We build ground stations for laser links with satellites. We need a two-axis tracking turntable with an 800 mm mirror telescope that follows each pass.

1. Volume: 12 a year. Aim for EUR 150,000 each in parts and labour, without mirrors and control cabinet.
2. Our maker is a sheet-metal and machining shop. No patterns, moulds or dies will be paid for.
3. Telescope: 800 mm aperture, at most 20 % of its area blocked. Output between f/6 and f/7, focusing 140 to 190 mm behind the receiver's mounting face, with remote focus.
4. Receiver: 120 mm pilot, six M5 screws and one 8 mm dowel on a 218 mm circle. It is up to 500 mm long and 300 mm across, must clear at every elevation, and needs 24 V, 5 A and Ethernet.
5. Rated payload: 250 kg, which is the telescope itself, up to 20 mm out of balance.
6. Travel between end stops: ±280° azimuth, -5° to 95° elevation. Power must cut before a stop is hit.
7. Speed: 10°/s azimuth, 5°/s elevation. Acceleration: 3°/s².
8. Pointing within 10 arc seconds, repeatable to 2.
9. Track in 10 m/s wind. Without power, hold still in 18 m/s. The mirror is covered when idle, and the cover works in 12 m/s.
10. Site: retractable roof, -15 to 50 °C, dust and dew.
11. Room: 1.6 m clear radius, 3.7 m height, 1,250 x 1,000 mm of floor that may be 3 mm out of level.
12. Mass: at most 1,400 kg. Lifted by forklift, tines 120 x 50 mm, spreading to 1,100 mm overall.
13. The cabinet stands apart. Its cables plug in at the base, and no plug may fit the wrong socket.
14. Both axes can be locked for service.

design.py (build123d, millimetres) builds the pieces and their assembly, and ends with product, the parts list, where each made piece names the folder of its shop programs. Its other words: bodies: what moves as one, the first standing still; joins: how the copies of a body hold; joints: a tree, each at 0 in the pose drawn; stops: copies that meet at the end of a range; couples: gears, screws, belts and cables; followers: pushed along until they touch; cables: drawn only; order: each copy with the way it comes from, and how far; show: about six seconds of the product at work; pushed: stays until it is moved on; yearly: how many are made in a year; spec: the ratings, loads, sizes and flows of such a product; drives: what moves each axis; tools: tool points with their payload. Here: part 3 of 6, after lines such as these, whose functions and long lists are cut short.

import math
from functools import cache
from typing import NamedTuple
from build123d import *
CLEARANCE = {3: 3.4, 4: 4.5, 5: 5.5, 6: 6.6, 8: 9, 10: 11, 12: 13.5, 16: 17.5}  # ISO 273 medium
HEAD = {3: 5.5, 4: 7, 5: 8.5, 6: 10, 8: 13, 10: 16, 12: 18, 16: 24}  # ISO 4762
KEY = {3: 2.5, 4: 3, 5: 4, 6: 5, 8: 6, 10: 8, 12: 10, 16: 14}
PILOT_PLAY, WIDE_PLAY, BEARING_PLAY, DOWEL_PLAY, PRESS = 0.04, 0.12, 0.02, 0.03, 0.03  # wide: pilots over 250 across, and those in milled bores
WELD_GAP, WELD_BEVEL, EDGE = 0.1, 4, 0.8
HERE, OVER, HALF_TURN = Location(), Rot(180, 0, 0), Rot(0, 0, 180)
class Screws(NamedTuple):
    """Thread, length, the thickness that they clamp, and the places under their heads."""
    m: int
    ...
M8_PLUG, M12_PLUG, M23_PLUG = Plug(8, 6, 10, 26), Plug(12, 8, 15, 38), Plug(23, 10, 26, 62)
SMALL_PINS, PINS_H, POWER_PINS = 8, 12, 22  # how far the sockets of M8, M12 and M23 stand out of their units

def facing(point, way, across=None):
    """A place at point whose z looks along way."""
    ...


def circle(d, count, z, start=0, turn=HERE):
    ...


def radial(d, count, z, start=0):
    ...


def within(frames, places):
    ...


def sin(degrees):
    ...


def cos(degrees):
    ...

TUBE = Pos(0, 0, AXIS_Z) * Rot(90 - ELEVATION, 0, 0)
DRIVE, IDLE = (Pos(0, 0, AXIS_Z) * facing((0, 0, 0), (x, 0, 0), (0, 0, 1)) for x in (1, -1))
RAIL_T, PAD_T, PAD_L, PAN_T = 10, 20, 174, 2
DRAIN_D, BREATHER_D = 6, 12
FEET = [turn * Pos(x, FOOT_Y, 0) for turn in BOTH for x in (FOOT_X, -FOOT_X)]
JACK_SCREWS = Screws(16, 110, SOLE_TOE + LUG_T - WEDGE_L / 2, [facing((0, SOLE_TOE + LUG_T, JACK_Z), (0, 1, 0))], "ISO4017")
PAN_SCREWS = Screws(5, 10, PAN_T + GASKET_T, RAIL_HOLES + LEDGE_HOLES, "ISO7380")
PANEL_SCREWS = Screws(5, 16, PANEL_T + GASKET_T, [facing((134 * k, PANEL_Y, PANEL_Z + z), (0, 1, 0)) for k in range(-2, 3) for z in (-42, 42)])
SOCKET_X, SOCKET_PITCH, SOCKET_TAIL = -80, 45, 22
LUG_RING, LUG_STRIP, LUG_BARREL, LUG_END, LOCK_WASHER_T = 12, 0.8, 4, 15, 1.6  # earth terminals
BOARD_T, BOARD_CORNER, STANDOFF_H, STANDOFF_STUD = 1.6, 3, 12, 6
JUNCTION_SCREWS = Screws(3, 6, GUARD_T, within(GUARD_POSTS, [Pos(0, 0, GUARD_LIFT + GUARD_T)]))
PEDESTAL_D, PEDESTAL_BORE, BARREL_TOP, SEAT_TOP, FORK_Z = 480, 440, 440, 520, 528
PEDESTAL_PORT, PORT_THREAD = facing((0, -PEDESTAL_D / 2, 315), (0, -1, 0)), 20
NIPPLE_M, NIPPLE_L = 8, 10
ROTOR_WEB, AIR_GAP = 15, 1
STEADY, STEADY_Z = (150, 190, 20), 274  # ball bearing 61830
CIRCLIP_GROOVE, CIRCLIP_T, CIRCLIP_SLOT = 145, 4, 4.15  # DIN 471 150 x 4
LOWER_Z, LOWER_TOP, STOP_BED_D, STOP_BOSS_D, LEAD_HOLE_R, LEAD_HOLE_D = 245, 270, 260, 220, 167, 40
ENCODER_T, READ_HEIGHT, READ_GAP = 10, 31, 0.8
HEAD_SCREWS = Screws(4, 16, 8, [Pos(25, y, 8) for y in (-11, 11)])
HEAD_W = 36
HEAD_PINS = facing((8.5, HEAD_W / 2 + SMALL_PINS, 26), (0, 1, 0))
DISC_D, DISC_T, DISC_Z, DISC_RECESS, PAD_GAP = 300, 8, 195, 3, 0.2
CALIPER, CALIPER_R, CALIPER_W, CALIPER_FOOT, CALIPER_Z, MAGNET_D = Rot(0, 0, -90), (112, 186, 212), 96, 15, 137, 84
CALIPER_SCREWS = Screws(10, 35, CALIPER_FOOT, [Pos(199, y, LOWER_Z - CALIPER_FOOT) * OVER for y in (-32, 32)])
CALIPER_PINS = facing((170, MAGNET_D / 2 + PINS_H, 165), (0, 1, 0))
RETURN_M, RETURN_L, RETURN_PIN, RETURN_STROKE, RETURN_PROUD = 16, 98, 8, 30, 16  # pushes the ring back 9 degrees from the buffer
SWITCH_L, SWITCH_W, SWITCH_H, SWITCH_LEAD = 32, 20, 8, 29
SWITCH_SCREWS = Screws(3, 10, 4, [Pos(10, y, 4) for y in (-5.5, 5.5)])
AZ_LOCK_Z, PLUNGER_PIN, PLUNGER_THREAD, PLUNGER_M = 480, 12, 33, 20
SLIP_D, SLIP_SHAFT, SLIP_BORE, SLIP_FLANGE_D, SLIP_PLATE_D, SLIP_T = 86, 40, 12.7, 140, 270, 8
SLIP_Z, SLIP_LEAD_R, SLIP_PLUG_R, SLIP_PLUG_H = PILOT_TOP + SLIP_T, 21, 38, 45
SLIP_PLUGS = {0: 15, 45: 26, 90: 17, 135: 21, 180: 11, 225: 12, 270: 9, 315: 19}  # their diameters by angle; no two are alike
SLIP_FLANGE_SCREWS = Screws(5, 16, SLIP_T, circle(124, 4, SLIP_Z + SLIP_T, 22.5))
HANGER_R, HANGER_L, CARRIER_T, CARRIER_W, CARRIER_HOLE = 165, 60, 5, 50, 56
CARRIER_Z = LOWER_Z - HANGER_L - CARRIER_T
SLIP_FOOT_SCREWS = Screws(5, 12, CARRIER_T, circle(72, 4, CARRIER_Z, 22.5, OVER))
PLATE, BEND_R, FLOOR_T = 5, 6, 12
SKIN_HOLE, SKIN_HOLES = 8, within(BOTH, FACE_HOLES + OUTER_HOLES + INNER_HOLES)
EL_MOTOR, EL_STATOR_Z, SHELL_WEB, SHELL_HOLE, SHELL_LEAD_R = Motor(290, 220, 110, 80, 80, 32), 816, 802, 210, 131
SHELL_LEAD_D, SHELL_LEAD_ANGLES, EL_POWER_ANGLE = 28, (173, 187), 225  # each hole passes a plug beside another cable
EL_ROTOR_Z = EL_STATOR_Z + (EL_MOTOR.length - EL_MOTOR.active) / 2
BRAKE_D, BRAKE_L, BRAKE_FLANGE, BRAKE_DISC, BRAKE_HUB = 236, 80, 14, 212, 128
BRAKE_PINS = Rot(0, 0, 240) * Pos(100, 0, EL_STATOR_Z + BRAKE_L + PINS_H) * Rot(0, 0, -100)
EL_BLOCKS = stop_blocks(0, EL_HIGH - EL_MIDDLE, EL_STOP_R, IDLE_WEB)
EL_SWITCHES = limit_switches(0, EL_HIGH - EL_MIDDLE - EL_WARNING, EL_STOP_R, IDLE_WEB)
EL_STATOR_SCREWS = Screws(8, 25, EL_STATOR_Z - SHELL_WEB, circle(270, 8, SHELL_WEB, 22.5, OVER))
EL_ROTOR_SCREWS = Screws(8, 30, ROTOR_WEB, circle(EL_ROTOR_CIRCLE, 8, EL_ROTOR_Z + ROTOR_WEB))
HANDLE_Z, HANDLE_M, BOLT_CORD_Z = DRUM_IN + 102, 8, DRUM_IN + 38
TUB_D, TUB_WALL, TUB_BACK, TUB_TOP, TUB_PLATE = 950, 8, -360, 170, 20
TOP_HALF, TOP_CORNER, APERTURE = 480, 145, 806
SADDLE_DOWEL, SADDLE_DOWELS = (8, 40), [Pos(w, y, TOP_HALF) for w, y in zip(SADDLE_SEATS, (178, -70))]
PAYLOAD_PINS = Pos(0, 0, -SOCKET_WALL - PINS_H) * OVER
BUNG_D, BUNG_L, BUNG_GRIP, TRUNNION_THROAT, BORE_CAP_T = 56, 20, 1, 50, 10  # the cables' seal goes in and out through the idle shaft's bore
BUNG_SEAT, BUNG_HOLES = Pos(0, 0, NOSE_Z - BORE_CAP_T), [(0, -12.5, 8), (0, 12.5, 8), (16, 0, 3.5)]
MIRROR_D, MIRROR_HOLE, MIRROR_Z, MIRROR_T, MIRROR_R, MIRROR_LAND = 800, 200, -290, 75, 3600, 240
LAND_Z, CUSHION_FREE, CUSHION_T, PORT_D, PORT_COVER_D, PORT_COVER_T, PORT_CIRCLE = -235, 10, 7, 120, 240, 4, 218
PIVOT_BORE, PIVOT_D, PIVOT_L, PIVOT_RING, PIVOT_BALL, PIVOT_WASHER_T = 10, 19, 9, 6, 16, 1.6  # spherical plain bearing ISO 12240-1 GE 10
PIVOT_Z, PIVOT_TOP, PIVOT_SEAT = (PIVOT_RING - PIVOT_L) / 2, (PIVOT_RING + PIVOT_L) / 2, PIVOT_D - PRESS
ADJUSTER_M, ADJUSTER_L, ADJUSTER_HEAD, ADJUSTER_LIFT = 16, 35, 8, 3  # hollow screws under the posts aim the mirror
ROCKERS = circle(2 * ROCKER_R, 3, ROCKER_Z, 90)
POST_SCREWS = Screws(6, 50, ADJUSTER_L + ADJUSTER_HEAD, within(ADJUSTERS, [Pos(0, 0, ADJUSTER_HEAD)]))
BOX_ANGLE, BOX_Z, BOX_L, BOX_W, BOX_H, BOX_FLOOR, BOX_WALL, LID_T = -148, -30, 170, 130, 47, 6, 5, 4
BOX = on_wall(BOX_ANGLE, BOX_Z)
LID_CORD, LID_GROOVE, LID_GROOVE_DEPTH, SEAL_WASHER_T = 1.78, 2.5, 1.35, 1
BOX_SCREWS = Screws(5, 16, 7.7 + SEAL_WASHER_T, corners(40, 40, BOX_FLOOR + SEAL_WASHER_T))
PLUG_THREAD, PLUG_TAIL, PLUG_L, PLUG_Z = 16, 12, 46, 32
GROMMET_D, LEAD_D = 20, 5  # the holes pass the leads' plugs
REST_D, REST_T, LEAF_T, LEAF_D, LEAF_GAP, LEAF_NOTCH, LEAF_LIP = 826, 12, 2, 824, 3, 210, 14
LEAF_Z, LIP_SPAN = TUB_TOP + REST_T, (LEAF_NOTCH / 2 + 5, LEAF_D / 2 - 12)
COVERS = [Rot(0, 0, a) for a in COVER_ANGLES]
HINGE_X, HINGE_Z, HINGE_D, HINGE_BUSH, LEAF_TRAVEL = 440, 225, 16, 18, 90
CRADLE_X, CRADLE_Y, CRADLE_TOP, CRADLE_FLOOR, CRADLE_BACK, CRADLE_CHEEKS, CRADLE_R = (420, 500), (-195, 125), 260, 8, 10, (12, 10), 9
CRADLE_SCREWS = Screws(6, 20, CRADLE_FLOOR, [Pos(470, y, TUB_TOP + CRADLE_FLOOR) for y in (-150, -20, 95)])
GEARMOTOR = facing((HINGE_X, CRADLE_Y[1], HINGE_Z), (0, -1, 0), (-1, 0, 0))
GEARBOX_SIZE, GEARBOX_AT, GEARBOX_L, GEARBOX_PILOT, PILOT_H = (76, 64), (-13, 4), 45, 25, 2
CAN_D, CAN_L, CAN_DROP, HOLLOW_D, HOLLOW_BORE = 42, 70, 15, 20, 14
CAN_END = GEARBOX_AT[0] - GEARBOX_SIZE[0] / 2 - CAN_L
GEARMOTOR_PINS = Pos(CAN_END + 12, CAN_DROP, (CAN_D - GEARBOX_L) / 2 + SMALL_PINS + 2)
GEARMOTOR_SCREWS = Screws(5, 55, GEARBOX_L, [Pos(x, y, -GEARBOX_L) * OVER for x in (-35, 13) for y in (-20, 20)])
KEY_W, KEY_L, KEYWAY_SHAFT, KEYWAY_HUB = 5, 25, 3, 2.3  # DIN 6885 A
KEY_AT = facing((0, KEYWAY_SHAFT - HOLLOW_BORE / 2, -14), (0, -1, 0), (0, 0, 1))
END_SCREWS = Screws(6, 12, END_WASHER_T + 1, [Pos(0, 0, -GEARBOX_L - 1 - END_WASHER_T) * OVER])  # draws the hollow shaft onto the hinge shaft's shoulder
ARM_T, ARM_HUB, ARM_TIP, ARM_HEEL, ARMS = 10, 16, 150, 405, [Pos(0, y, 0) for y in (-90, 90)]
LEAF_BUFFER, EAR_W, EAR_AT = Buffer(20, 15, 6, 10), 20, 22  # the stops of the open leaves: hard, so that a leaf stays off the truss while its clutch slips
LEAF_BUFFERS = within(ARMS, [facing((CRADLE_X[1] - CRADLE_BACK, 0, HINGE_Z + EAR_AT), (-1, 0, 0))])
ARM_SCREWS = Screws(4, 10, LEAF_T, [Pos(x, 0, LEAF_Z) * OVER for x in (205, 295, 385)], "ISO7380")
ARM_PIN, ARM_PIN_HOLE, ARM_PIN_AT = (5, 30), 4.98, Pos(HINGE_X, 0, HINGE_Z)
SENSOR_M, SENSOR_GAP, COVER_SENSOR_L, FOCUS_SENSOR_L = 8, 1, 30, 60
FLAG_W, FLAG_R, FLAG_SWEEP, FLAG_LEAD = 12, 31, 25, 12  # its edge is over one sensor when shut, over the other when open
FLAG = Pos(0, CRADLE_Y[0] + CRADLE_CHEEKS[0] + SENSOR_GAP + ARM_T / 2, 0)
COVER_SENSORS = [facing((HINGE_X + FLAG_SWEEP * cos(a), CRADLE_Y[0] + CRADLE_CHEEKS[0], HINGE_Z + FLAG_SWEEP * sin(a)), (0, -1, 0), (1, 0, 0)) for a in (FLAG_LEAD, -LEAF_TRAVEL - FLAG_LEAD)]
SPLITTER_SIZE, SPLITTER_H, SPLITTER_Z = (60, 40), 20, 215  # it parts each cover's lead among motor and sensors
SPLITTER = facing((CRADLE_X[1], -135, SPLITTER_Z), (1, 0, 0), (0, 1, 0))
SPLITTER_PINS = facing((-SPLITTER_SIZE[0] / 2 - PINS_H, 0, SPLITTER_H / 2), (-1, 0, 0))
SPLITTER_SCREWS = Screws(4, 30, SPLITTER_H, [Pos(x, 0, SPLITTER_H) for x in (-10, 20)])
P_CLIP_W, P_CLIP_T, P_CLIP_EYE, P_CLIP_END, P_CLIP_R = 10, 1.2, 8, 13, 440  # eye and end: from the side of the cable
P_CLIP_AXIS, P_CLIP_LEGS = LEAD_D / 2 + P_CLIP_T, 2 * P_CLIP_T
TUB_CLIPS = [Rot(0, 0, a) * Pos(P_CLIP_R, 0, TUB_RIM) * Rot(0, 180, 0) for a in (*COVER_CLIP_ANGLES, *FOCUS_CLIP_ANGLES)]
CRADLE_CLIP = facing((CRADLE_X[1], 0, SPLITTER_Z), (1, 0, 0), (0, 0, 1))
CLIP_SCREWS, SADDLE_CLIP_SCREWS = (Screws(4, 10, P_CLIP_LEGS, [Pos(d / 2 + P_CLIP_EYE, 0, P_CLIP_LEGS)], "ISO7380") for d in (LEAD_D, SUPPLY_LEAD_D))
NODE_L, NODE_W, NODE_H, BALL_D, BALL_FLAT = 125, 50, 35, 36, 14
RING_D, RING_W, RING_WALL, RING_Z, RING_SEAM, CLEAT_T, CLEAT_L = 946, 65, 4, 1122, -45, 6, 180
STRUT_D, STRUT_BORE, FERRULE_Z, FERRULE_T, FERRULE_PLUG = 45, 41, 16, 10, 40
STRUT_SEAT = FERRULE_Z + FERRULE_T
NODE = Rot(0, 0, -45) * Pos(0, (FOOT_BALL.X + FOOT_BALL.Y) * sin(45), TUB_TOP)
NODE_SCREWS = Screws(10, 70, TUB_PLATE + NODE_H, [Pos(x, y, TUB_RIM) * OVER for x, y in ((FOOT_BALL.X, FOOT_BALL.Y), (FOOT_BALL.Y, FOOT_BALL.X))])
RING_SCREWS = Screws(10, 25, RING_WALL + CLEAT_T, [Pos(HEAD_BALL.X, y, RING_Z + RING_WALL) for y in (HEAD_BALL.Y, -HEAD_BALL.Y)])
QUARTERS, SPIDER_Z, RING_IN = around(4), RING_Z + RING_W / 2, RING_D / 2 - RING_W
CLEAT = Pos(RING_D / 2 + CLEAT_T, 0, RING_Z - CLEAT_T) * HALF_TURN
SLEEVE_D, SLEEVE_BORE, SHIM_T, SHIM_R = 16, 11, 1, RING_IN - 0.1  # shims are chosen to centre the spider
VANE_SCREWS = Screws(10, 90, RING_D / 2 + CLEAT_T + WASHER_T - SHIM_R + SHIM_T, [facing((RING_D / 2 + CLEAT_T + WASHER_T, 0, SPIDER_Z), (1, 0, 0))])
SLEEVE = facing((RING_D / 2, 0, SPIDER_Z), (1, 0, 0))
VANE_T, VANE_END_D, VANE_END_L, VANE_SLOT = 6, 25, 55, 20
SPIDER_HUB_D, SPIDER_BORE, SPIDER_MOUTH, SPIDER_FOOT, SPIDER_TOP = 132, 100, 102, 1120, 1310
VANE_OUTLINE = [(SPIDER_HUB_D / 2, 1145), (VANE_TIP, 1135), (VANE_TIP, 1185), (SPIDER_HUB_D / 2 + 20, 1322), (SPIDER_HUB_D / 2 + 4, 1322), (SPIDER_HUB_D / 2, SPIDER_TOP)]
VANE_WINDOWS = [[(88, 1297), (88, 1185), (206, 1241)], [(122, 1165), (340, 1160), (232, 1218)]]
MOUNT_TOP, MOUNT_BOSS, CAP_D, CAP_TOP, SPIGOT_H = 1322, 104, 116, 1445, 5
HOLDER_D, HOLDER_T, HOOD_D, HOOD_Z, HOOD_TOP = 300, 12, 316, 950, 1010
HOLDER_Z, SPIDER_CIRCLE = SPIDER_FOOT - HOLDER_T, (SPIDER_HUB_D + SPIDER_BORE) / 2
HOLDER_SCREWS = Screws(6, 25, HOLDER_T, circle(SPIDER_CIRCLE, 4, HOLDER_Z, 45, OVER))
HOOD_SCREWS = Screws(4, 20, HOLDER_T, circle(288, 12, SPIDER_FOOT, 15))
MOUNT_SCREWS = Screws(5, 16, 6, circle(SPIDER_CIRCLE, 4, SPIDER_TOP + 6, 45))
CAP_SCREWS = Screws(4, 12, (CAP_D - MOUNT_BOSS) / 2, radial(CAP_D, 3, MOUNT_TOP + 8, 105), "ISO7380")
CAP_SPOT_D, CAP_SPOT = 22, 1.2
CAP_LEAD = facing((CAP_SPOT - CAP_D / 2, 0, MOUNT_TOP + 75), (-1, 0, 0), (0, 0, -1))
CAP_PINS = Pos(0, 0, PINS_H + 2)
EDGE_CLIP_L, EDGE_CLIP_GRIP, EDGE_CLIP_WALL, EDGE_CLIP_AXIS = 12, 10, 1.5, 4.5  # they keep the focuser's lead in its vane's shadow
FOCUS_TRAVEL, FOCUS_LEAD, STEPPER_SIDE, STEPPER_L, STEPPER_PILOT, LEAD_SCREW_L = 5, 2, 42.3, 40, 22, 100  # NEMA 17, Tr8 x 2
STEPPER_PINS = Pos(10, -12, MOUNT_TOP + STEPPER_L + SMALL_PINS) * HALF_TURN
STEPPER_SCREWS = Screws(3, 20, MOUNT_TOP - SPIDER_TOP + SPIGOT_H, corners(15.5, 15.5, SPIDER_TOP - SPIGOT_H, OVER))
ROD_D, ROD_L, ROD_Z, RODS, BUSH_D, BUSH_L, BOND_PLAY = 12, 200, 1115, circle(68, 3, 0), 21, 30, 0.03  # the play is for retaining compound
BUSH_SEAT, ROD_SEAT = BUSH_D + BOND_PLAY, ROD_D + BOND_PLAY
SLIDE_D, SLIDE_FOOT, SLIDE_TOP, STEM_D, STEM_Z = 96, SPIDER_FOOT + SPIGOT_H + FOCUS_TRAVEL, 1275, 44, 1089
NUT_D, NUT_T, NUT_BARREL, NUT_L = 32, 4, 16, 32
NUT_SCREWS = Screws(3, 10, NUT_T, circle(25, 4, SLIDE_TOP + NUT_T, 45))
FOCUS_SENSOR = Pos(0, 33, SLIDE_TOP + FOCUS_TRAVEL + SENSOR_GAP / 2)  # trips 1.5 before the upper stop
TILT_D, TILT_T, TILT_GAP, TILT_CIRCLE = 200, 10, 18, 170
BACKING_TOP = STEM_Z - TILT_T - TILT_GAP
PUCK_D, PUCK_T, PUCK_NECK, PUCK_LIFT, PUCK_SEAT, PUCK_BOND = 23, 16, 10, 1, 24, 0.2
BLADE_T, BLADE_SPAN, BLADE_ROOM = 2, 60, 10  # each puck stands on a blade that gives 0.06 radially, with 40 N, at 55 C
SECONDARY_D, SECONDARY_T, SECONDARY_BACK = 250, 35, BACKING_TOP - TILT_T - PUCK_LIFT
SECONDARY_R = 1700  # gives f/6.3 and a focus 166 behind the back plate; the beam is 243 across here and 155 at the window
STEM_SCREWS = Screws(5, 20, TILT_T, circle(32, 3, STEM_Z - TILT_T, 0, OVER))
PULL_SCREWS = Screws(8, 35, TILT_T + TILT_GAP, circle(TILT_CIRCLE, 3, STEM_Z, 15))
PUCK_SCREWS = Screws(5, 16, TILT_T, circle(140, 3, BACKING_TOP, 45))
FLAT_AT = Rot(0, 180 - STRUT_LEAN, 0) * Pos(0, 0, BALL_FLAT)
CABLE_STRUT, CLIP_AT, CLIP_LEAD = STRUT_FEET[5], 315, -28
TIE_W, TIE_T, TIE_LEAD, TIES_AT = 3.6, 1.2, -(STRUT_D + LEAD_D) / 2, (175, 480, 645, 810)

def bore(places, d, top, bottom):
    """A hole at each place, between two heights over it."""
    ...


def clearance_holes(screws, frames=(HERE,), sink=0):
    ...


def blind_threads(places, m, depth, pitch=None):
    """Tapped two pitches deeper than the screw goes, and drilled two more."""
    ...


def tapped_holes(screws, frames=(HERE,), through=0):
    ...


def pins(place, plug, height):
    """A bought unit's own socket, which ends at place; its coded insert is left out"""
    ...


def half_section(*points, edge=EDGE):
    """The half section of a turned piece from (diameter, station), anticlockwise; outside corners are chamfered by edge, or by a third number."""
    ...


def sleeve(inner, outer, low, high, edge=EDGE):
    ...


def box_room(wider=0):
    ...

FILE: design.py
# ---------------------------------------------------------------- made: mirror covers


def make_cover_rest():
    """The leaves lie on it; they keep dust off the mirror, and don't seal."""
    with BuildPart() as rest:
        revolve(sleeve(APERTURE, REST_D, TUB_TOP, LEAF_Z, edge=0), Axis.Z)
    return rest.part


def make_cover_leaf():
    root = LEAF_GAP + 2 * LEAF_T
    with BuildPart() as leaf:
        with BuildSketch(Plane.XY.offset(LEAF_Z)):
            Circle(LEAF_D / 2)
            Circle(LEAF_NOTCH / 2, mode=Mode.SUBTRACT)
            with Locations((root + LEAF_D / 2, 0)):
                Rectangle(LEAF_D, 2 * LEAF_D, mode=Mode.INTERSECT)
        extrude(amount=LEAF_T)
        with BuildSketch(Plane.XZ.offset(LIP_SPAN[0]), Plane.XZ.offset(-LIP_SPAN[1])):
            with Locations((root, LEAF_Z + 2 * LEAF_T)):
                Circle(2 * LEAF_T)
                Circle(LEAF_T, mode=Mode.SUBTRACT)
                Rectangle(2 * LEAF_T, 2 * LEAF_T, align=Align.MAX, mode=Mode.INTERSECT)
            with Locations((LEAF_GAP, LEAF_Z + 2 * LEAF_T)):
                Rectangle(LEAF_T, LEAF_LIP - 2 * LEAF_T, align=Align.MIN)
        extrude(amount=LIP_SPAN[1] - LIP_SPAN[0])
        clearance_holes(ARM_SCREWS, ARMS)
    return leaf.part


def make_leaf_arm():
    foot = LEAF_Z + LEAF_T
    with BuildPart() as arm:
        with BuildSketch(Plane.XZ):
            Polygon((ARM_TIP, foot), (ARM_HEEL, foot), (HINGE_X + ARM_HUB * sin(35), HINGE_Z - ARM_HUB * cos(35)), (HINGE_X - ARM_HUB * sin(15), HINGE_Z + ARM_HUB * cos(15)), (ARM_TIP, foot + 6), align=None)
            with Locations((HINGE_X - EAR_AT, HINGE_Z)):
                RectangleRounded(EAR_W, CRADLE_X[1] - CRADLE_BACK - LEAF_BUFFER.h - HINGE_X, 2, align=(Align.CENTER, Align.MIN))
            with Locations((HINGE_X, HINGE_Z)):
                Circle(ARM_HUB)
                Circle(HINGE_D / 2, mode=Mode.SUBTRACT)
        extrude(amount=ARM_T / 2, both=True)
        tapped_holes(ARM_SCREWS)
        bore([ARM_PIN_AT], ARM_PIN_HOLE, 2 * ARM_HUB, -2 * ARM_HUB)
    return arm.part


def make_hinge_flag():
    with BuildPart() as flag:
        with BuildSketch(Plane.XZ):
            with Locations((HINGE_X, HINGE_Z)):
                Circle(ARM_HUB)
                RectangleRounded(FLAG_R, FLAG_W, 2, align=(Align.MIN, Align.CENTER))
                Circle(HINGE_D / 2, mode=Mode.SUBTRACT)
        extrude(amount=ARM_T / 2, both=True)
        bore([ARM_PIN_AT], ARM_PIN_HOLE, 2 * ARM_HUB, -2 * ARM_HUB)
    return flag.part


def cradle_room():
    """The pocket for the hinge, open toward the mirror."""
    (x0, x1), (y0, y1) = CRADLE_X, CRADLE_Y
    with BuildSketch(Plane.XY.offset(TUB_TOP + CRADLE_FLOOR), mode=Mode.PRIVATE) as room:
        with Locations((x1 - CRADLE_BACK, y0 + CRADLE_CHEEKS[0])):
            RectangleRounded(x1 - x0 + CRADLE_R, y1 - y0 - sum(CRADLE_CHEEKS), CRADLE_R, align=(Align.MAX, Align.MIN))
    return room.sketch


def make_hinge_cradle():
    (x0, x1), (y0, y1) = CRADLE_X, CRADLE_Y
    with BuildPart() as cradle:
        with BuildSketch(Plane.XY.offset(TUB_TOP)):
            with Locations(((x0 + x1) / 2, (y0 + y1) / 2)):
                Rectangle(x1 - x0, y1 - y0)
        extrude(amount=CRADLE_TOP - TUB_TOP)
        extrude(cradle_room(), CRADLE_TOP, mode=Mode.SUBTRACT)
        clearance_holes(CRADLE_SCREWS)
        tapped_holes(GEARMOTOR_SCREWS, [GEARMOTOR], through=CRADLE_CHEEKS[1])
        tapped_holes(SPLITTER_SCREWS, [SPLITTER], through=CRADLE_BACK)
        tapped_holes(CLIP_SCREWS, [CRADLE_CLIP], through=CRADLE_BACK)
        bore(LEAF_BUFFERS, LEAF_BUFFER.m, 0, -CRADLE_BACK)
        bore(COVER_SENSORS, SENSOR_M, CRADLE_CHEEKS[0], 0)  # M8 x 1
        bore([GEARMOTOR], GEARBOX_PILOT, CRADLE_CHEEKS[1], 0)
        bore([GEARMOTOR], HINGE_BUSH, y1 - y0, y1 - y0 - CRADLE_CHEEKS[0])
    return cradle.part


def key_outline():
    with BuildSketch(mode=Mode.PRIVATE) as outline:
        SlotOverall(KEY_L, KEY_W)
    return outline.sketch


def make_hinge_shaft():
    """Along the gear motor's hollow shaft, in which its thin end is keyed."""
    far, d, end = CRADLE_Y[1] - CRADLE_Y[0] + 3, HINGE_D - PILOT_PLAY, HOLLOW_BORE - PILOT_PLAY
    with BuildPart() as shaft:
        revolve(half_section((0, -GEARBOX_L), (end, -GEARBOX_L), (end, PILOT_H + 1), (d, PILOT_H + 1), (d, far), (0, far)), Axis.Z)
        extrude(KEY_AT * key_outline(), KEY_W, mode=Mode.SUBTRACT)
        tapped_holes(END_SCREWS)
        bore(within([GEARMOTOR.inverse()], within([*ARMS, FLAG], [ARM_PIN_AT])), ARM_PIN[0], HINGE_D, -HINGE_D)
    return shaft.part


# ---------------------------------------------------------------- made: truss and secondary unit


def make_node_block():
    with BuildPart() as block:
        with BuildSketch():
            RectangleRounded(NODE_L, NODE_W, 12)
        extrude(amount=NODE_H)
        clearance_holes(NODE_SCREWS, [NODE.inverse()])
    return block.part


def ferrule_section(tip=0):
    plug, end = STRUT_BORE - 0.2, STRUT_SEAT + FERRULE_PLUG
    return half_section((0, tip), (BALL_D, 0, 0), (BALL_D, FERRULE_Z), (STRUT_D, FERRULE_Z), (STRUT_D, STRUT_SEAT), (plug, STRUT_SEAT), (plug, end), (0, end))


def make_strut_end():
    with BuildPart() as end:
        Sphere(BALL_D / 2, arc_size2=0, align=None)
        revolve(ferrule_section(), Axis.Z)
        bore([FLAT_AT], BALL_D, BALL_D / 2, 0)
        blind_threads([FLAT_AT], RING_SCREWS.m, RING_SCREWS.length - RING_SCREWS.grip)
    return end.part


def make_ring_half():
    # the top ring is two halves, butt welded
    with BuildPart() as ring:
        with BuildSketch(Plane.XZ.rotated((0, 0, RING_SEAM))):
            with Locations((RING_IN + RING_W / 2, SPIDER_Z)):
                RectangleRounded(RING_W, RING_W, RING_WALL + 1)
                RectangleRounded(RING_W - 2 * RING_WALL, RING_W - 2 * RING_WALL, 1, mode=Mode.SUBTRACT)
        revolve(axis=Axis.Z, revolution_arc=180)
        clearance_holes(RING_SCREWS, QUARTERS, sink=RING_W)
        clearance_holes(VANE_SCREWS, QUARTERS)
        bore(within(QUARTERS, [SLEEVE]), SLEEVE_D + 0.5, 1, -RING_WALL - 1)
    return ring.part


def make_ring_sleeve():
    """Keeps the vane's screw from crushing the hollow ring."""
    with BuildPart() as tube:
        revolve(sleeve(SLEEVE_BORE, SLEEVE_D, RING_WALL - RING_W, 0, edge=0), Axis.Z)
    return tube.part


def make_ring_cleat():
    with BuildPart() as cleat:
        with BuildSketch(Plane.XZ):
            Rectangle(RING_W, CLEAT_T, align=Align.MIN)
            Rectangle(CLEAT_T, RING_W, align=Align.MIN)
        extrude(amount=CLEAT_L / 2, both=True)
        clearance_holes(RING_SCREWS, [CLEAT.inverse()])
        clearance_holes(VANE_SCREWS, [CLEAT.inverse()])
    return cleat.part


def make_vane():
    with BuildPart() as vane:
        with BuildSketch(Plane.XZ):
            Polygon(*VANE_OUTLINE, align=None)
            for points in VANE_WINDOWS:
                with BuildSketch(mode=Mode.SUBTRACT) as window:
                    Polygon(*points, align=None)
                    fillet(window.vertices(), 4)
        extrude(amount=VANE_T / 2, both=True)
    return vane.part


def make_vane_end():
    with BuildPart() as end:
        revolve(half_section((0, -VANE_END_L), (VANE_END_D, -VANE_END_L), (VANE_END_D, 0), (0, 0)), Axis.Z)
        with Locations((0, 0, VANE_SLOT / 2 - VANE_END_L)):
            Box(VANE_END_D, VANE_T + 2 * WELD_GAP, VANE_SLOT, mode=Mode.SUBTRACT)
        blind_threads([HERE], VANE_SCREWS.m, VANE_SCREWS.length - VANE_SCREWS.grip)
    return end.part


def make_spider_hub():
    step = (SPIDER_FOOT + SPIDER_TOP) / 2
    with BuildPart() as hub:
        revolve(half_section((SPIDER_BORE, SPIDER_FOOT), (SPIDER_HUB_D, SPIDER_FOOT), (SPIDER_HUB_D, SPIDER_TOP), (SPIDER_MOUTH, SPIDER_TOP), (SPIDER_MOUTH, step), (SPIDER_BORE, step)), Axis.Z)
        tapped_holes(HOLDER_SCREWS)
        tapped_holes(MOUNT_SCREWS)
    return hub.part


def make_baffle_holder():
    spigot, hole = SPIDER_BORE - PILOT_PLAY, STEM_D + 2
    with BuildPart() as holder:
        revolve(half_section((hole, HOLDER_Z), (HOLDER_D, HOLDER_Z), (HOLDER_D, SPIDER_FOOT), (spigot, SPIDER_FOOT), (spigot, SPIDER_FOOT + SPIGOT_H), (hole, SPIDER_FOOT + SPIGOT_H)), Axis.Z)
        clearance_holes(HOLDER_SCREWS)
        clearance_holes(HOOD_SCREWS)
        bore(RODS, ROD_D - PRESS, SPIDER_FOOT + SPIGOT_H, ROD_Z)
        bore(PULL_SCREWS.places, 15, SPIDER_FOOT - STEM_Z, 0)  # a key reaches the collimation screws
    return holder.part


def make_secondary_baffle():
    neck, wall, mouth = HOLDER_D - 24, HOLDER_D - 8, HOOD_D - 10
    with BuildPart() as baffle:
        revolve(half_section((mouth, HOOD_Z), (HOOD_D, HOOD_Z), (HOOD_D, HOOD_TOP), (HOLDER_D, HOOD_TOP), (HOLDER_D, HOLDER_Z), (neck, HOLDER_Z), (neck, HOOD_Z + 124), (wall, HOOD_Z + 116),
                             (wall, HOOD_TOP - 6), (mouth, HOOD_TOP - 13)), Axis.Z)
        tapped_holes(HOOD_SCREWS)
    return baffle.part


def make_focus_mount():
    """The guide rods centre it; its skirt is the slide's upper stop."""
    spigot, boss, room, skirt, foot, top = SPIDER_MOUTH - 0.3, MOUNT_BOSS - 0.1, MOUNT_BOSS - 20, SLIDE_TOP + FOCUS_TRAVEL, SPIDER_TOP - SPIGOT_H, MOUNT_TOP + 16
    with BuildPart() as mount:
        revolve(half_section((STEPPER_PILOT, foot), (room, foot), (room, skirt), (spigot, skirt), (spigot, SPIDER_TOP), (SPIDER_HUB_D, SPIDER_TOP), (SPIDER_HUB_D, MOUNT_TOP),
                             (boss, MOUNT_TOP), (boss, top), (room, top), (room, MOUNT_TOP), (STEPPER_PILOT, MOUNT_TOP)), Axis.Z)
        clearance_holes(MOUNT_SCREWS, sink=6)
        clearance_holes(STEPPER_SCREWS)
        tapped_holes(CAP_SCREWS, through=10)
        bore(RODS, ROD_SEAT, ROD_Z + ROD_L + 0.2, foot)
        bore([FOCUS_SENSOR], SENSOR_M, MOUNT_TOP - FOCUS_SENSOR.position.Z, 0)  # M8 x 1
    return mount.part


def make_focus_cap():
    with BuildPart() as cap:
        revolve(half_section((MOUNT_BOSS, MOUNT_TOP), (CAP_D, MOUNT_TOP), (CAP_D, CAP_TOP, 1.5), (0, CAP_TOP), (0, CAP_TOP - 5), (MOUNT_BOSS, CAP_TOP - 5)), Axis.Z)
        clearance_holes(CAP_SCREWS)
        bore([CAP_LEAD], CAP_SPOT_D, CAP_SPOT + 1, 0)
        bore([CAP_LEAD], PLUG_THREAD, 0, -8)  # M16 x 1.5
    return cap.part


def make_focus_slide():
    """It runs on a row of bushes at each end; its foot is the lower stop."""
    with BuildPart() as slide:
        revolve(half_section((0, STEM_Z), (STEM_D, STEM_Z), (STEM_D, SLIDE_FOOT), (SLIDE_D, SLIDE_FOOT), (SLIDE_D, SLIDE_TOP), (0, SLIDE_TOP)), Axis.Z)
        bore([HERE], NUT_BARREL + 0.5, SLIDE_TOP, MOUNT_TOP - LEAD_SCREW_L - 2 * FOCUS_TRAVEL)
        bore(RODS, BUSH_SEAT, SLIDE_TOP, SLIDE_FOOT)
        bore(within([HALF_TURN], RODS), 20, SLIDE_TOP, SLIDE_FOOT)  # lighten it
        tapped_holes(NUT_SCREWS)
        tapped_holes(STEM_SCREWS)
    return slide.part


def make_tilt_plate():
    with BuildPart() as plate:
        with BuildSketch(Plane.XY.offset(STEM_Z)):
            Circle(TILT_D / 2)
        extrude(amount=-TILT_T)
        clearance_holes(STEM_SCREWS)
        clearance_holes(PULL_SCREWS)
    return plate.part


def blade_windows():
    """The two windows that leave a blade, with an eye for the puck's screw in its middle."""
    with BuildSketch(mode=Mode.PRIVATE) as windows:
        Rectangle(2 * BLADE_ROOM + BLADE_T, BLADE_SPAN)
        Rectangle(BLADE_T, BLADE_SPAN, mode=Mode.SUBTRACT)
        Circle(PUCK_NECK / 2, mode=Mode.SUBTRACT)
        fillet(windows.vertices(), 3)
    return [place * window for place in PUCK_SCREWS.places for window in windows.faces()]


def make_attachment_plate():
    with BuildPart() as plate:
        revolve(sleeve(60, TILT_D, BACKING_TOP - TILT_T, BACKING_TOP, edge=0), Axis.Z)
        extrude(blade_windows(), TILT_T, (0, 0, -1), mode=Mode.SUBTRACT)
        clearance_holes(PUCK_SCREWS)
        tapped_holes(PULL_SCREWS, through=TILT_T)
    return plate.part


def make_mirror_puck():
    """Its neck keeps the glass off the plate. Epoxy holds its end only, and silicone fills the gap round it, so that it can't swell against the glass."""
    end = -PUCK_LIFT - PUCK_T
    with BuildPart() as puck:
        revolve(half_section((0, end), (PUCK_D, end), (PUCK_D, -PUCK_LIFT), (PUCK_NECK, -PUCK_LIFT), (PUCK_NECK, 0), (0, 0)), Axis.Z)
        blind_threads([HERE], PUCK_SCREWS.m, PUCK_SCREWS.length - PUCK_SCREWS.grip)
    return puck.part


# ---------------------------------------------------------------- bought


def hexagon(across, low, high, mode=Mode.ADD):
    with BuildSketch(Plane.XY.offset(low), mode=Mode.PRIVATE) as outline:
        RegularPolygon(across / 2, 6, major_radius=False)
    extrude(outline.sketch, high - low, mode=mode)


@cache
def make_screw(kind, m, length):
    shank = [(0, -length), (m, -length, min(0.12 * m, 0.6))]
    with BuildPart() as screw:
        if kind == "ISO4762":
            revolve(half_section(*shank, (m, 0), (HEAD[m], 0, 0), (HEAD[m], m, 0.1 * m), (0, m)), Axis.Z)
            hexagon(KEY[m], 0.45 * m, m, Mode.SUBTRACT)
        elif kind == "ISO7380":
            revolve(half_section(*shank, (m, 0), (1.9 * m, 0), (1.9 * m, 0.08 * m), (1.55 * m, 0.35 * m), (0.85 * m, 0.55 * m), (0, 0.55 * m), edge=0), Axis.Z)
            hexagon(0.6 * m, 0.2 * m, m, Mode.SUBTRACT)
        elif kind == "ISO10642":
            revolve(half_section(*shank, (m, -0.62 * m), (2.24 * m, 0), (0, 0), edge=0), Axis.Z)
            hexagon(0.6 * m, -0.44 * m, 0, Mode.SUBTRACT)
        else:
            revolve(half_section(*shank, (m, 0), (0, 0), edge=0), Axis.Z)
            hexagon(1.5 * m, 0, 0.625 * m)
    return screw.part


def make_nut(m, across, height):
    with BuildPart() as nut:
        hexagon(across, 0, height)
        bore([HERE], m, height, 0)
    return nut.part


def make_round(inner, outer, low, high, edge=0):
    """Washers, pins, rods, tubes and plain bushes."""
    with BuildPart() as piece:
        revolve(sleeve(inner, outer, low, high, edge), Axis.Z)
    return piece.part


def make_dowel(d, length):
    return make_round(0, d, 0, length, min(d / 10, 1))


def make_o_ring(inner, cord):
    with BuildPart() as ring:
        Torus((inner + cord) / 2, cord / 2)
    return ring.part


def make_sealing_washer():
    """Its steel ring limits the squeeze of its rubber lip to a quarter."""
    lip, proud, t = 7.8, 0.16, SEAL_WASHER_T
    with BuildPart() as washer:
        revolve(half_section((BOX_SCREWS.m, -proud), (lip, -proud), (lip, 0), (10, 0), (10, t), (lip, t), (lip, t + proud), (BOX_SCREWS.m, t + proud), edge=0), Axis.Z)
    return washer.part


def make_lid_seal():
    path = box_room(BOX_WALL / 2).wire()
    with BuildPart() as seal:
        with BuildSketch(Plane(path @ 0, z_dir=path % 0)):
            Circle(LID_CORD / 2)
        sweep(path=path)
    return seal.part


def make_slewing_outer(b):
    v, middle = b.roller * 1.414, b.width / 2
    with BuildPart() as ring:
        revolve(half_section((b.pitch + 0.5, 0), (b.outer, 0, 1.5), (b.outer, b.width, 1.5), (b.pitch + 0.5, b.width), (b.pitch + 0.5, middle + v / 2), (b.pitch + 0.5 + v, middle), (b.pitch + 0.5, middle - v / 2), edge=0), Axis.Z)
        revolve(sleeve(b.outer - 3, b.outer, middle - 2, middle + 2, edge=0), Axis.Z, mode=Mode.SUBTRACT)  # the grease groove, and its two holes
        bore(radial(b.outer, 2, middle, 180 / b.count), 3, 0, (b.pitch - b.outer) / 2)
        clearance_holes(Screws(b.m, 0, b.width - b.sink, circle(b.outer_circle, b.count, b.width - b.sink)), sink=b.sink)
    return ring.part


def make_slewing_inner(b):
    v, middle = b.roller * 1.414, b.width / 2
    with BuildPart() as ring:  # the crossed rollers are one ridge on this ring
        revolve(half_section((b.bore, 0, 1.5), (b.pitch - 0.5, 0), (b.pitch - 0.5, middle - v / 2), (b.pitch, middle - v / 2), (b.pitch + v, middle), (b.pitch, middle + v / 2), (b.pitch - 0.5, middle + v / 2),
                             (b.pitch - 0.5, b.width), (b.bore, b.width, 1.5), edge=0), Axis.Z)
        bore(circle(b.inner_circle, b.count, 0), b.m, b.width, 0)
    return ring.part


def make_steady_outer():
    d, outer, width = STEADY
    pitch = (d + outer) / 2
    with BuildPart() as ring:
        revolve(sleeve(pitch + 6, outer, 0, width), Axis.Z)
        with Locations((0, 0, width / 2)):
            Torus(pitch / 2, 5.05, mode=Mode.SUBTRACT)
    return ring.part


def make_steady_inner():
    d, outer, width = STEADY
    pitch = (d + outer) / 2
    with BuildPart() as ring:  # the row of balls is one bead on this ring
        revolve(sleeve(d, pitch - 6, 0, width), Axis.Z)
        with Locations((0, 0, width / 2)):
            Torus(pitch / 2, 5)
    return ring.part


def make_circlip():
    with BuildPart() as clip:
        with BuildSketch():
            with Locations((0, 2)):
                Circle(CIRCLIP_GROOVE / 2 + 9)
            with Locations((0, -CIRCLIP_GROOVE / 2)):
                RectangleRounded(34, 26, 4)
                Rectangle(14, 30, mode=Mode.SUBTRACT)
                with Locations((-12, -6), (12, -6)):
                    Circle(2, mode=Mode.SUBTRACT)
            Circle(CIRCLIP_GROOVE / 2, mode=Mode.SUBTRACT)
        extrude(amount=-CIRCLIP_T)
    return clip.part


def make_lip_seal(d, outer, width):
    """The air side lies on z = 0."""
    case = [(0.93, 0), (1, 0.1), (1, 0.9), (0.93, 1), (0.76, 1), (0.72, 0.95), (0.72, 0.28)]
    lip = [(0.3, 0.28), (0.25, 0.42), (0.4, 0.6), (0.4, 0.75), (0.3, 0.95), (0.23, 0.95), (0, 0.72), (0.205, 0.28), (0.22, 0)]
    with BuildPart() as seal:
        revolve(half_section(*[(d + a * (outer - d), b * width) for a, b in case], *[(d + 2 * a * width, b * width) for a, b in lip], edge=0), Axis.Z)
    return seal.part


def make_stator(motor, z, screws, socket):
    """Jacket, laminations, and potted end windings that stand back from the air gap."""
    inner, low, high = motor.gap + 2 * AIR_GAP, z + (motor.length - motor.active) / 2, z + (motor.length + motor.active) / 2
    with BuildPart() as stator:
        revolve(half_section((inner + 8, z), (motor.outer - WIDE_PLAY, z), (motor.outer - WIDE_PLAY, z + motor.length), (inner + 8, z + motor.length), (inner + 8, high), (inner, high), (inner, low), (inner + 8, low)), Axis.Z)
        with Locations(*circle(inner, motor.poles + 4, (low + high) / 2)):
            Box(6, 3, motor.active, mode=Mode.SUBTRACT)  # slot openings
        bore([p * Pos(0, 0, -screws.grip) for p in screws.places], screws.m, 0, -14)
        pins(socket, M23_PLUG, POWER_PINS)
    return stator.part


def make_rotor(motor, z, screws, jacks):
    """It is let into its stator, and drawn out again, on four jacking screws, and on two guide studs in its shaft's threads."""
    yoke = motor.gap - 34
    with BuildPart() as rotor:
        revolve(half_section((motor.bore, z), (motor.gap, z), (motor.gap, z + motor.active), (yoke, z + motor.active), (yoke, z + ROTOR_WEB), (motor.bore, z + ROTOR_WEB)), Axis.Z)
        with Locations(*circle(motor.gap, motor.poles, z + motor.active / 2)):
            Box(10, 3, motor.active, mode=Mode.SUBTRACT)  # between the magnets
        clearance_holes(screws)
        bore(jacks, screws.m, 0, -ROTOR_WEB)
    return rotor.part


def make_brake_body():
    z, disc, hole = EL_STATOR_Z, EL_ROTOR_Z + 5, BRAKE_HUB + 2
    with BuildPart() as body:
        revolve(half_section((hole, z), (EL_MOTOR.outer - WIDE_PLAY, z), (EL_MOTOR.outer - WIDE_PLAY, z + BRAKE_FLANGE), (BRAKE_D, z + BRAKE_FLANGE), (BRAKE_D, z + BRAKE_L, 3), (hole, z + BRAKE_L, 3),
                             (hole, disc + 10.15), (BRAKE_DISC + 4, disc + 10.15), (BRAKE_DISC + 4, disc - 0.15), (hole, disc - 0.15)), Axis.Z)
        tapped_holes(EL_STATOR_SCREWS, through=BRAKE_FLANGE)
        with Locations(*[Rot(0, 0, a) * Pos(BRAKE_D / 2, 0, z) for a in SHELL_LEAD_ANGLES]):  # the flange's notches for cables
            Box(SHELL_LEAD_D, SHELL_LEAD_D, BRAKE_FLANGE, align=(Align.MIN, Align.CENTER, Align.MIN), mode=Mode.SUBTRACT)
        pins(BRAKE_PINS, M12_PLUG, PINS_H)
    return body.part


def make_brake_disc():
    z, disc, cup = EL_ROTOR_Z, EL_ROTOR_Z + 5, BRAKE_HUB - 10
    with BuildPart() as hub:  # the disc slides on a splined hub, and follows the floating shaft
        revolve(half_section((EL_MOTOR.bore, z), (BRAKE_HUB, z), (BRAKE_HUB, disc), (BRAKE_DISC, disc), (BRAKE_DISC, disc + 10), (BRAKE_HUB, disc + 10), (BRAKE_HUB, z + 30), (cup, z + 30),
                             (cup, z + ROTOR_WEB), (EL_MOTOR.bore, z + ROTOR_WEB)), Axis.Z)
        clearance_holes(EL_ROTOR_SCREWS)
    return hub.part


def make_caliper():
    """Its jaws float on its foot, and are drawn open; the magnet lies under the disc"""
    (nose, back, heel), low, high = CALIPER_R, DISC_Z - PAD_GAP, DISC_Z + DISC_T + PAD_GAP
    throat, foot = DISC_D / 2 + 3, LOWER_Z - CALIPER_FOOT
    with BuildPart() as caliper:
        with BuildSketch(Plane.XZ):
            Polygon((throat, CALIPER_Z), (back, CALIPER_Z), (back, foot), (nose + 12, foot), (nose, foot - 12), (nose, high), (throat, high), align=None)
        extrude(amount=MAGNET_D / 2, both=True)
        with BuildSketch(Plane.XY.offset(foot)):
            with Locations((throat, 0)):
                RectangleRounded(heel - throat, CALIPER_W, 6, align=(Align.MIN, Align.CENTER))
        extrude(amount=CALIPER_FOOT)
        with BuildSketch(Plane.XY.offset(CALIPER_Z)):
            with Locations((back - MAGNET_D / 2 - 4, 0)):
                Circle(MAGNET_D / 2 - 1)
        extrude(amount=low - CALIPER_Z)
        clearance_holes(CALIPER_SCREWS)
        pins(CALIPER_PINS, M12_PLUG, PINS_H)
    return caliper.part


def make_encoder_ring(size, z, screws):
    with BuildPart() as ring:
        revolve(sleeve(*size, z, z + ENCODER_T), Axis.Z)
        clearance_holes(screws)
    return ring.part


def make_read_head():
    with BuildPart() as head:
        with BuildSketch(Plane.XZ):
            Polygon((0, 0), (31, 0), (31, HEAD_SCREWS.grip), (17, HEAD_SCREWS.grip), (17, READ_HEIGHT + 8), (0, READ_HEIGHT + 8), align=None)
        extrude(amount=HEAD_W / 2, both=True)
        clearance_holes(HEAD_SCREWS)
        pins(HEAD_PINS, M8_PLUG, SMALL_PINS)
    return head.part


def make_limit_switch():
    with BuildPart() as switch:
        with BuildSketch():
            RectangleRounded(SWITCH_L, SWITCH_W, 2)
        extrude(amount=SWITCH_H)
        clearance_holes(SWITCH_SCREWS, sink=4)
    return switch.part


def make_buffer(b):
    with BuildPart() as buffer:
        revolve(half_section((0, -b.stud), (b.m, -b.stud, 0.5), (b.m, 0), (b.d, 0), (b.d, b.h, b.h / 10), (0, b.h)), Axis.Z)
    return buffer.part


def make_return_body():
    with BuildPart() as body:
        revolve(sleeve(0, RETURN_M, -RETURN_L, 0), Axis.Z)
        bore([HERE], RETURN_PIN + 0.06, 0, -2 * RETURN_STROKE)
        hexagon(8, -RETURN_L, 6 - RETURN_L, Mode.SUBTRACT)
    return body.part


def make_return_pin():
    """Right out."""
    with BuildPart() as pin:
        revolve(sleeve(0, RETURN_PIN, 5 - RETURN_STROKE, RETURN_STROKE - RETURN_PIN / 2, edge=0), Axis.Z)
        with Locations((0, 0, RETURN_STROKE - RETURN_PIN / 2)):
            Sphere(RETURN_PIN / 2)
    return pin.part


def make_slip_ring_stator():
    foot = CARRIER_Z + CARRIER_T
    with BuildPart() as stator:
        revolve(half_section((SLIP_BORE, foot), (SLIP_D, foot), (SLIP_D, SEAT_TOP), (SLIP_SHAFT + 0.1, SEAT_TOP), (SLIP_SHAFT + 0.1, foot + 20), (SLIP_BORE, foot + 20)), Axis.Z)
        tapped_holes(SLIP_FOOT_SCREWS)
    return stator.part


def make_slip_ring_rotor():
    end, neck, top = CARRIER_Z + CARRIER_T + 21, SEAT_TOP + 0.5, SLIP_Z + SLIP_T
    with BuildPart() as rotor:
        revolve(half_section((SLIP_BORE, end), (SLIP_SHAFT, end), (SLIP_SHAFT, neck), (SLIP_D, neck), (SLIP_D, SLIP_Z), (SLIP_FLANGE_D, SLIP_Z), (SLIP_FLANGE_D, top), (SLIP_BORE, top)), Axis.Z)
        for angle, d in SLIP_PLUGS.items():  # each socket with its plug is one boss
            with Locations(*circle(2 * SLIP_PLUG_R, 1, top + SLIP_PLUG_H / 2, angle)):
                Cylinder(d / 2, SLIP_PLUG_H)
        clearance_holes(SLIP_FLANGE_SCREWS)
    return rotor.part


def make_grease_nipple():
    with BuildPart() as nipple:
        revolve(half_section((0, -NIPPLE_L), (NIPPLE_M, -NIPPLE_L), (NIPPLE_M, 0), (6, 0), (2, -2), (0, -2), edge=0.5), Axis.Z)
    return nipple.part


def make_blanking_plug():
    with BuildPart() as plug:
        revolve(half_section((0, -PLATE - 1), (SKIN_HOLE, -PLATE - 1), (SKIN_HOLE, 0), (SKIN_HOLE + 3, 0), (SKIN_HOLE + 3, 1.2), (0, 1.2), edge=0.5), Axis.Z)
    return plug.part


def make_breather():
    """Its mesh lets damp and water out of the bay, and nothing in."""
    barb = BREATHER_D + 1
    with BuildPart() as breather:
        revolve(half_section((6, -PAN_T - 6), (18, -PAN_T - 6, 2), (18, -PAN_T), (BREATHER_D, -PAN_T), (BREATHER_D, 0), (barb, 0), (BREATHER_D - 1, 1), (6, 1), edge=0), Axis.Z)
    return breather.part


def make_pivot_outer():
    with BuildPart() as ring:
        revolve(sleeve(PIVOT_BORE, PIVOT_D, 0, PIVOT_RING, edge=0.3), Axis.Z)
        with Locations((0, 0, PIVOT_RING / 2)):
            Sphere(PIVOT_BALL / 2 + 0.01, mode=Mode.SUBTRACT)
    return ring.part


def make_pivot_inner():
    with BuildPart() as ring:
        with Locations((0, 0, PIVOT_RING / 2)):
            Sphere(PIVOT_BALL / 2)
            Cylinder(PIVOT_BALL, PIVOT_L, mode=Mode.INTERSECT)
        bore([HERE], PIVOT_BORE, PIVOT_TOP, PIVOT_Z)
    return ring.part


def make_pull_dowel():
    d, length = SADDLE_DOWEL
    with BuildPart() as dowel:
        revolve(sleeve(0, d, -length / 2, length / 2), Axis.Z)
        bore([HERE], 5, length / 2, length / 2 - 8)
    return dowel.part


def make_adjuster():
    with BuildPart() as screw:
        revolve(half_section((0, -ADJUSTER_L), (ADJUSTER_M, -ADJUSTER_L), (ADJUSTER_M, 0, 0), (0, 0)), Axis.Z)
        hexagon(24, 0, ADJUSTER_HEAD)
        bore([HERE], CLEARANCE[POST_SCREWS.m], ADJUSTER_HEAD, -ADJUSTER_L)
    return screw.part


def make_plunger_body():
    with BuildPart() as body:
        revolve(half_section((0, -PLUNGER_THREAD), (PLUNGER_M, -PLUNGER_THREAD), (PLUNGER_M, 0, 0), (0, 0)), Axis.Z)
        hexagon(22, 0, 10)
        bore([HERE], PLUNGER_PIN + 0.06, 10, -PLUNGER_THREAD)
    return body.part


def make_plunger_pin():
    """Drawn back, in its rest position."""
    knob = 10.3 + PLUNGER_PIN
    with BuildPart() as pin:
        revolve(half_section((0, -PLUNGER_THREAD), (PLUNGER_PIN, -PLUNGER_THREAD), (PLUNGER_PIN, knob), (20, knob), (20, knob + 10), (33, knob + 19), (33, knob + 25), (22, knob + 32), (0, knob + 32)), Axis.Z)
    return pin.part


def make_lock_handle():
    with BuildPart() as handle:
        revolve(half_section((0, -14), (HANDLE_M, -14), (HANDLE_M, 24), (0, 24), edge=0.5), Axis.Z)
        with Locations((0, 0, 32)):
            Sphere(12.5)
    return handle.part

def make_panel_socket(s):
    with BuildPart() as socket:
        revolve(half_section((0, -SOCKET_TAIL), (s.thread - 5, -SOCKET_TAIL), (s.thread - 5, -10), (s.thread, -10), (s.thread, 0, 0), (s.shell, 0), (s.shell, 22), (s.shell - 4, 22), (s.shell - 4, 10), (0, 10)), Axis.Z)
        hexagon(s.thread + 6, 0, 5)
        with Locations(*circle(s.shell - 4, 1, 16, s.key)):
            Box(2, 2, 12)  # the key
    return socket.part


def make_box_socket():
    with BuildPart() as socket:  # its coded insert is left out
        revolve(half_section((0, -PLUG_TAIL), (PLUG_THREAD, -PLUG_TAIL), (PLUG_THREAD, 0), (20, 0), (20, 4), (12, 4), (12, -5), (0, -5), edge=0.4), Axis.Z)
    return socket.part


def make_box_plug():
    with BuildPart() as plug:
        revolve(half_section((0, -4), (12, -4), (12, 4), (19, 4), (19, 16), (17, 16), (17, PLUG_L - 8), (11, PLUG_L), (0, PLUG_L), edge=0.5), Axis.Z)
    return plug.part


def make_feed_through():
    with BuildPart() as socket:
        add(make_box_socket())
        pins(PAYLOAD_PINS, M12_PLUG, PINS_H)
    return socket.part


def make_cap_socket():
    with BuildPart() as socket:
        revolve(half_section((0, -PLUG_TAIL), (PLUG_THREAD, -PLUG_TAIL), (PLUG_THREAD, 0), (20, 0), (20, 4), (0, 4), edge=0.4), Axis.Z)
        pins(CAP_PINS, M12_PLUG, PINS_H)
    return socket.part


@cache
def make_plug(p):
    """Its ring screws over the socket, which ends at z = 0; an angled one leads out along x."""
    with BuildPart() as plug:
        revolve(half_section((0, 0), (p.m, 0), (p.m, -p.reach, 0), (p.d, -p.reach, 0), (p.d, p.reach), (p.d - 1, p.reach), (p.d - 1, p.length, 1), (0, p.length), edge=0.2), Axis.Z)
        if p.arm:
            with Locations(plug_end(p) * Pos(0, 0, -p.arm / 2)):
                Cylinder(p.d / 2 - 1.5, p.arm)
    return plug.part


def plug_end(p):
    """Where the cable leaves, along z."""
    return facing((p.arm, 0, p.length - p.d / 2 - 1), (1, 0, 0)) if p.arm else Pos(0, 0, p.length)


def make_splitter():
    with BuildPart() as splitter:
        with BuildSketch():
            RectangleRounded(*SPLITTER_SIZE, 2)
        extrude(amount=SPLITTER_H)
        clearance_holes(SPLITTER_SCREWS)
        pins(SPLITTER_PINS, M12_PLUG, PINS_H)
    return splitter.part


def make_wall_port(d, height):
    with BuildPart() as port:
        revolve(half_section((0, -12), (PORT_THREAD, -12), (PORT_THREAD, 0), (26, 0), (26, 7), (d, 7), (d, height, 3), (0, height)), Axis.Z)
    return port.part


def make_standoff(height):
    with BuildPart() as standoff:
        revolve(sleeve(0, 3, -STANDOFF_STUD, 0, edge=0), Axis.Z)
        hexagon(5.5, 0, height)
        bore([HERE], 3, height, height - 7)
    return standoff.part


def make_primary_mirror():
    def surface(d):
        return d / 2, MIRROR_Z + MIRROR_T - (MIRROR_D**2 - d**2) / (8 * MIRROR_R)

    with BuildPart() as mirror:
        with BuildSketch(Plane.XZ):
            with BuildLine():
                Polyline((MIRROR_LAND / 2, LAND_Z), (MIRROR_HOLE / 2, LAND_Z), (MIRROR_HOLE / 2, MIRROR_Z + 3), (MIRROR_HOLE / 2 + 3, MIRROR_Z), (MIRROR_D / 2, MIRROR_Z), surface(MIRROR_D))
                ThreePointArc(surface(MIRROR_D), surface((MIRROR_D + MIRROR_LAND) / 2), (MIRROR_LAND / 2, LAND_Z))
            make_face()
        revolve(axis=Axis.Z)
    return mirror.part


def make_secondary_mirror():
    r, vertex = SECONDARY_D / 2, SECONDARY_BACK - SECONDARY_T
    rim = (r, vertex + r**2 / (2 * SECONDARY_R))
    with BuildPart() as mirror:
        with BuildSketch(Plane.XZ):
            with BuildLine():
                Polyline(rim, (r, SECONDARY_BACK), (0, SECONDARY_BACK), (0, vertex))
                TangentArc((0, vertex), rim, tangent=(1, 0))
            make_face()
        revolve(axis=Axis.Z)
        bore(PUCK_SCREWS.places, PUCK_SEAT, 0, -TILT_T - PUCK_LIFT - PUCK_T - PUCK_BOND)
    return mirror.part


def make_earth_terminal():
    with BuildPart() as terminal:
        with BuildSketch():
            Circle(LUG_RING / 2)
            Rectangle(11, 3.4, align=(Align.MIN, Align.CENTER))
            Circle(3.2, mode=Mode.SUBTRACT)
        extrude(amount=LUG_STRIP)
        with BuildSketch(Plane.YZ.offset(LUG_END)):
            with Locations((0, LUG_BARREL / 2)):
                Circle(LUG_BARREL / 2)
        extrude(amount=-4.8)
    return terminal.part


def make_cable_clip():
    with BuildPart() as clip:  # its hinge and catch are left out
        with BuildSketch():
            Circle(STRUT_D / 2 + 6)
            with Locations((CLIP_LEAD, 0)):
                Circle(11)
                Circle(3, mode=Mode.SUBTRACT)
            Circle(STRUT_D / 2, mode=Mode.SUBTRACT)
        extrude(amount=16)
    return clip.part


def make_p_clip(d, screw):
    with BuildPart() as clip:  # drawn shut, its two legs as one
        with BuildSketch(Plane.XZ):
            Rectangle(d / 2 + P_CLIP_END, P_CLIP_LEGS, align=Align.MIN)
            with Locations((0, d / 2 + P_CLIP_T)):
                Circle(d / 2 + P_CLIP_T)
                Circle(d / 2, mode=Mode.SUBTRACT)
        extrude(amount=P_CLIP_W / 2, both=True)
        clearance_holes(screw)
    return clip.part


def make_edge_clip():
    with BuildPart() as clip:  # the steel barbs in its slot are left out
        with BuildSketch():
            with Locations((0, EDGE_CLIP_AXIS)):
                Rectangle(VANE_T + 2 * EDGE_CLIP_WALL, EDGE_CLIP_AXIS + EDGE_CLIP_GRIP, align=(Align.CENTER, Align.MAX))
                Circle(VANE_T / 2 + EDGE_CLIP_WALL)
                Circle(LEAD_D / 2, mode=Mode.SUBTRACT)
            Rectangle(VANE_T, EDGE_CLIP_GRIP, align=(Align.CENTER, Align.MAX), mode=Mode.SUBTRACT)
        extrude(amount=EDGE_CLIP_L / 2, both=True)
    return clip.part


def make_cable_tie():
    """Drawn tight round a strut and the lead on it."""
    slope = math.degrees(math.acos((STRUT_D - LEAD_D) / 2 / -TIE_LEAD))
    with BuildPart() as tie:
        with BuildSketch():
            for more, mode in ((TIE_T, Mode.ADD), (0, Mode.SUBTRACT)):
                strut, lead = STRUT_D / 2 + more, LEAD_D / 2 + more
                side = [(-strut * cos(slope), strut * sin(slope)), (TIE_LEAD - lead * cos(slope), lead * sin(slope))]
                with BuildLine():
                    ThreePointArc((side[0][0], -side[0][1]), (strut, 0), side[0])
                    Line(*side)
                    ThreePointArc(side[1], (TIE_LEAD - lead, 0), (side[1][0], -side[1][1]))
                    Line(*[(x, -y) for x, y in side[::-1]])
                make_face(mode=mode)
        extrude(amount=TIE_W / 2, both=True)
        with Locations((STRUT_D / 2 + 2.5, 0)):
            Box(4.6, 6.4, 6.2)  # the head
    return tie.part


def make_cable_seal():
    """Shuts the idle shaft and grips the tube's cables, so that they twist within it and not at their ends. A slit, not drawn, lets each cable in"""
    with BuildPart() as seal:
        revolve(sleeve(0, BUNG_D + BUNG_GRIP, 0, BUNG_L, edge=1), Axis.Z)
        for x, y, d in BUNG_HOLES:
            bore([Pos(x, y)], d, BUNG_L, 0)
    return seal.part


def make_grommet():
    with BuildPart() as grommet:  # its slit is left out
        revolve(half_section((LEAD_D, -8), (GROMMET_D, -8), (GROMMET_D, 0), (GROMMET_D + 4, 0), (GROMMET_D + 4, 2), (LEAD_D, 2), edge=0.6), Axis.Z)
    return grommet.part


def make_hinge_bush():
    with BuildPart() as bush:
        revolve(half_section((HINGE_D + 0.03, -CRADLE_CHEEKS[0]), (HINGE_BUSH, -CRADLE_CHEEKS[0]), (HINGE_BUSH, 0), (24, 0), (24, 1), (HINGE_D + 0.03, 1), edge=0), Axis.Z)
    return bush.part


def make_gearmotor():
    with BuildPart() as motor:
        with BuildSketch():
            with Locations(GEARBOX_AT):
                RectangleRounded(*GEARBOX_SIZE, 5)
        extrude(amount=-GEARBOX_L)
        with Locations((CAN_END + CAN_L / 2 + 2, CAN_DROP, -GEARBOX_L / 2)):
            Cylinder(CAN_D / 2, CAN_L + 4, rotation=(0, 90, 0))
        revolve(sleeve(0, GEARBOX_PILOT - 0.1, 0, PILOT_H, edge=0.5), Axis.Z)
        bore([HERE], HOLLOW_D + 0.1, PILOT_H, -GEARBOX_L)
        clearance_holes(GEARMOTOR_SCREWS)
        pins(GEARMOTOR_PINS, M8_PLUG, SMALL_PINS + 4)
    return motor.part


def make_gearmotor_shaft():
    low, high = -GEARBOX_L - 1, PILOT_H + 1
    with BuildPart() as shaft:
        revolve(sleeve(HOLLOW_BORE, HOLLOW_D, low, high, edge=0.3), Axis.Z)
        with BuildSketch(Plane.XY.offset(low)):
            Rectangle(KEY_W, HOLLOW_BORE / 2 + KEYWAY_HUB, align=(Align.CENTER, Align.MAX))
        extrude(amount=high - low, mode=Mode.SUBTRACT)
    return shaft.part


def make_key():
    with BuildPart() as key:
        extrude(key_outline(), KEY_W)
        chamfer(key.edges().filter_by(Plane.XY), 0.3)
    return key.part


def make_stepper():
    with BuildPart() as stepper:
        with Locations((0, 0, MOUNT_TOP + STEPPER_L / 2)):
            Box(STEPPER_SIDE, STEPPER_SIDE, STEPPER_L)
        chamfer(stepper.edges().filter_by(Axis.Z), 4.5)
        revolve(sleeve(0, STEPPER_PILOT - 0.05, MOUNT_TOP - 2, MOUNT_TOP, edge=0), Axis.Z)
        bore([HERE], 8.1, MOUNT_TOP + STEPPER_L - 5, MOUNT_TOP - 2)
        bore(STEPPER_SCREWS.places, 3, -STEPPER_SCREWS.grip, -STEPPER_SCREWS.grip - 4.5)
        pins(STEPPER_PINS, M8_PLUG, SMALL_PINS)
    return stepper.part


def make_lead_nut():
    with BuildPart() as nut:  # its two halves and the spring between them are one
        revolve(half_section((8, SLIDE_TOP - NUT_L), (NUT_BARREL, SLIDE_TOP - NUT_L), (NUT_BARREL, SLIDE_TOP), (NUT_D, SLIDE_TOP), (NUT_D, SLIDE_TOP + NUT_T), (8, SLIDE_TOP + NUT_T), edge=0), Axis.Z)
        clearance_holes(NUT_SCREWS._replace(grip=NUT_T - 1))
    return nut.part


# ---------------------------------------------------------------- screws: each pattern, and the frames that it stands in on each body
# All but the jack and earth screws go in with medium thread locker, and so do the spring plungers; the collimation screws are locked by their springs instead.

ON_BASE, ON_FORK, ON_TUBE = {"base": [HERE]}, {"fork": [HERE]}, {"tube": [TUBE]}
LEAF_A, LEAF_B = LEAVES = within([TUBE], COVERS)
EL_STOPS, EL_LIMITS = within([IDLE], EL_BLOCKS), within([IDLE], EL_SWITCHES)
CORNERS, CELL, DRIVER = within([TUBE], QUARTERS), within([TUBE], ROCKERS), TUBE * BOX
GEARMOTORS, SPLITTERS, P_CLIPS = within(LEAVES, [GEARMOTOR]), within(LEAVES, [SPLITTER]), within([TUBE], TUB_CLIPS) + within(LEAVES, [CRADLE_CLIP])
SCREWS = {
    "Jack screw": (JACK_SCREWS, {"base": FEET}),
    "Pan screw": (PAN_SCREWS, ON_BASE),
    "Panel screw": (PANEL_SCREWS, ON_BASE),
    "Junction screw": (JUNCTION_SCREWS, ON_BASE),
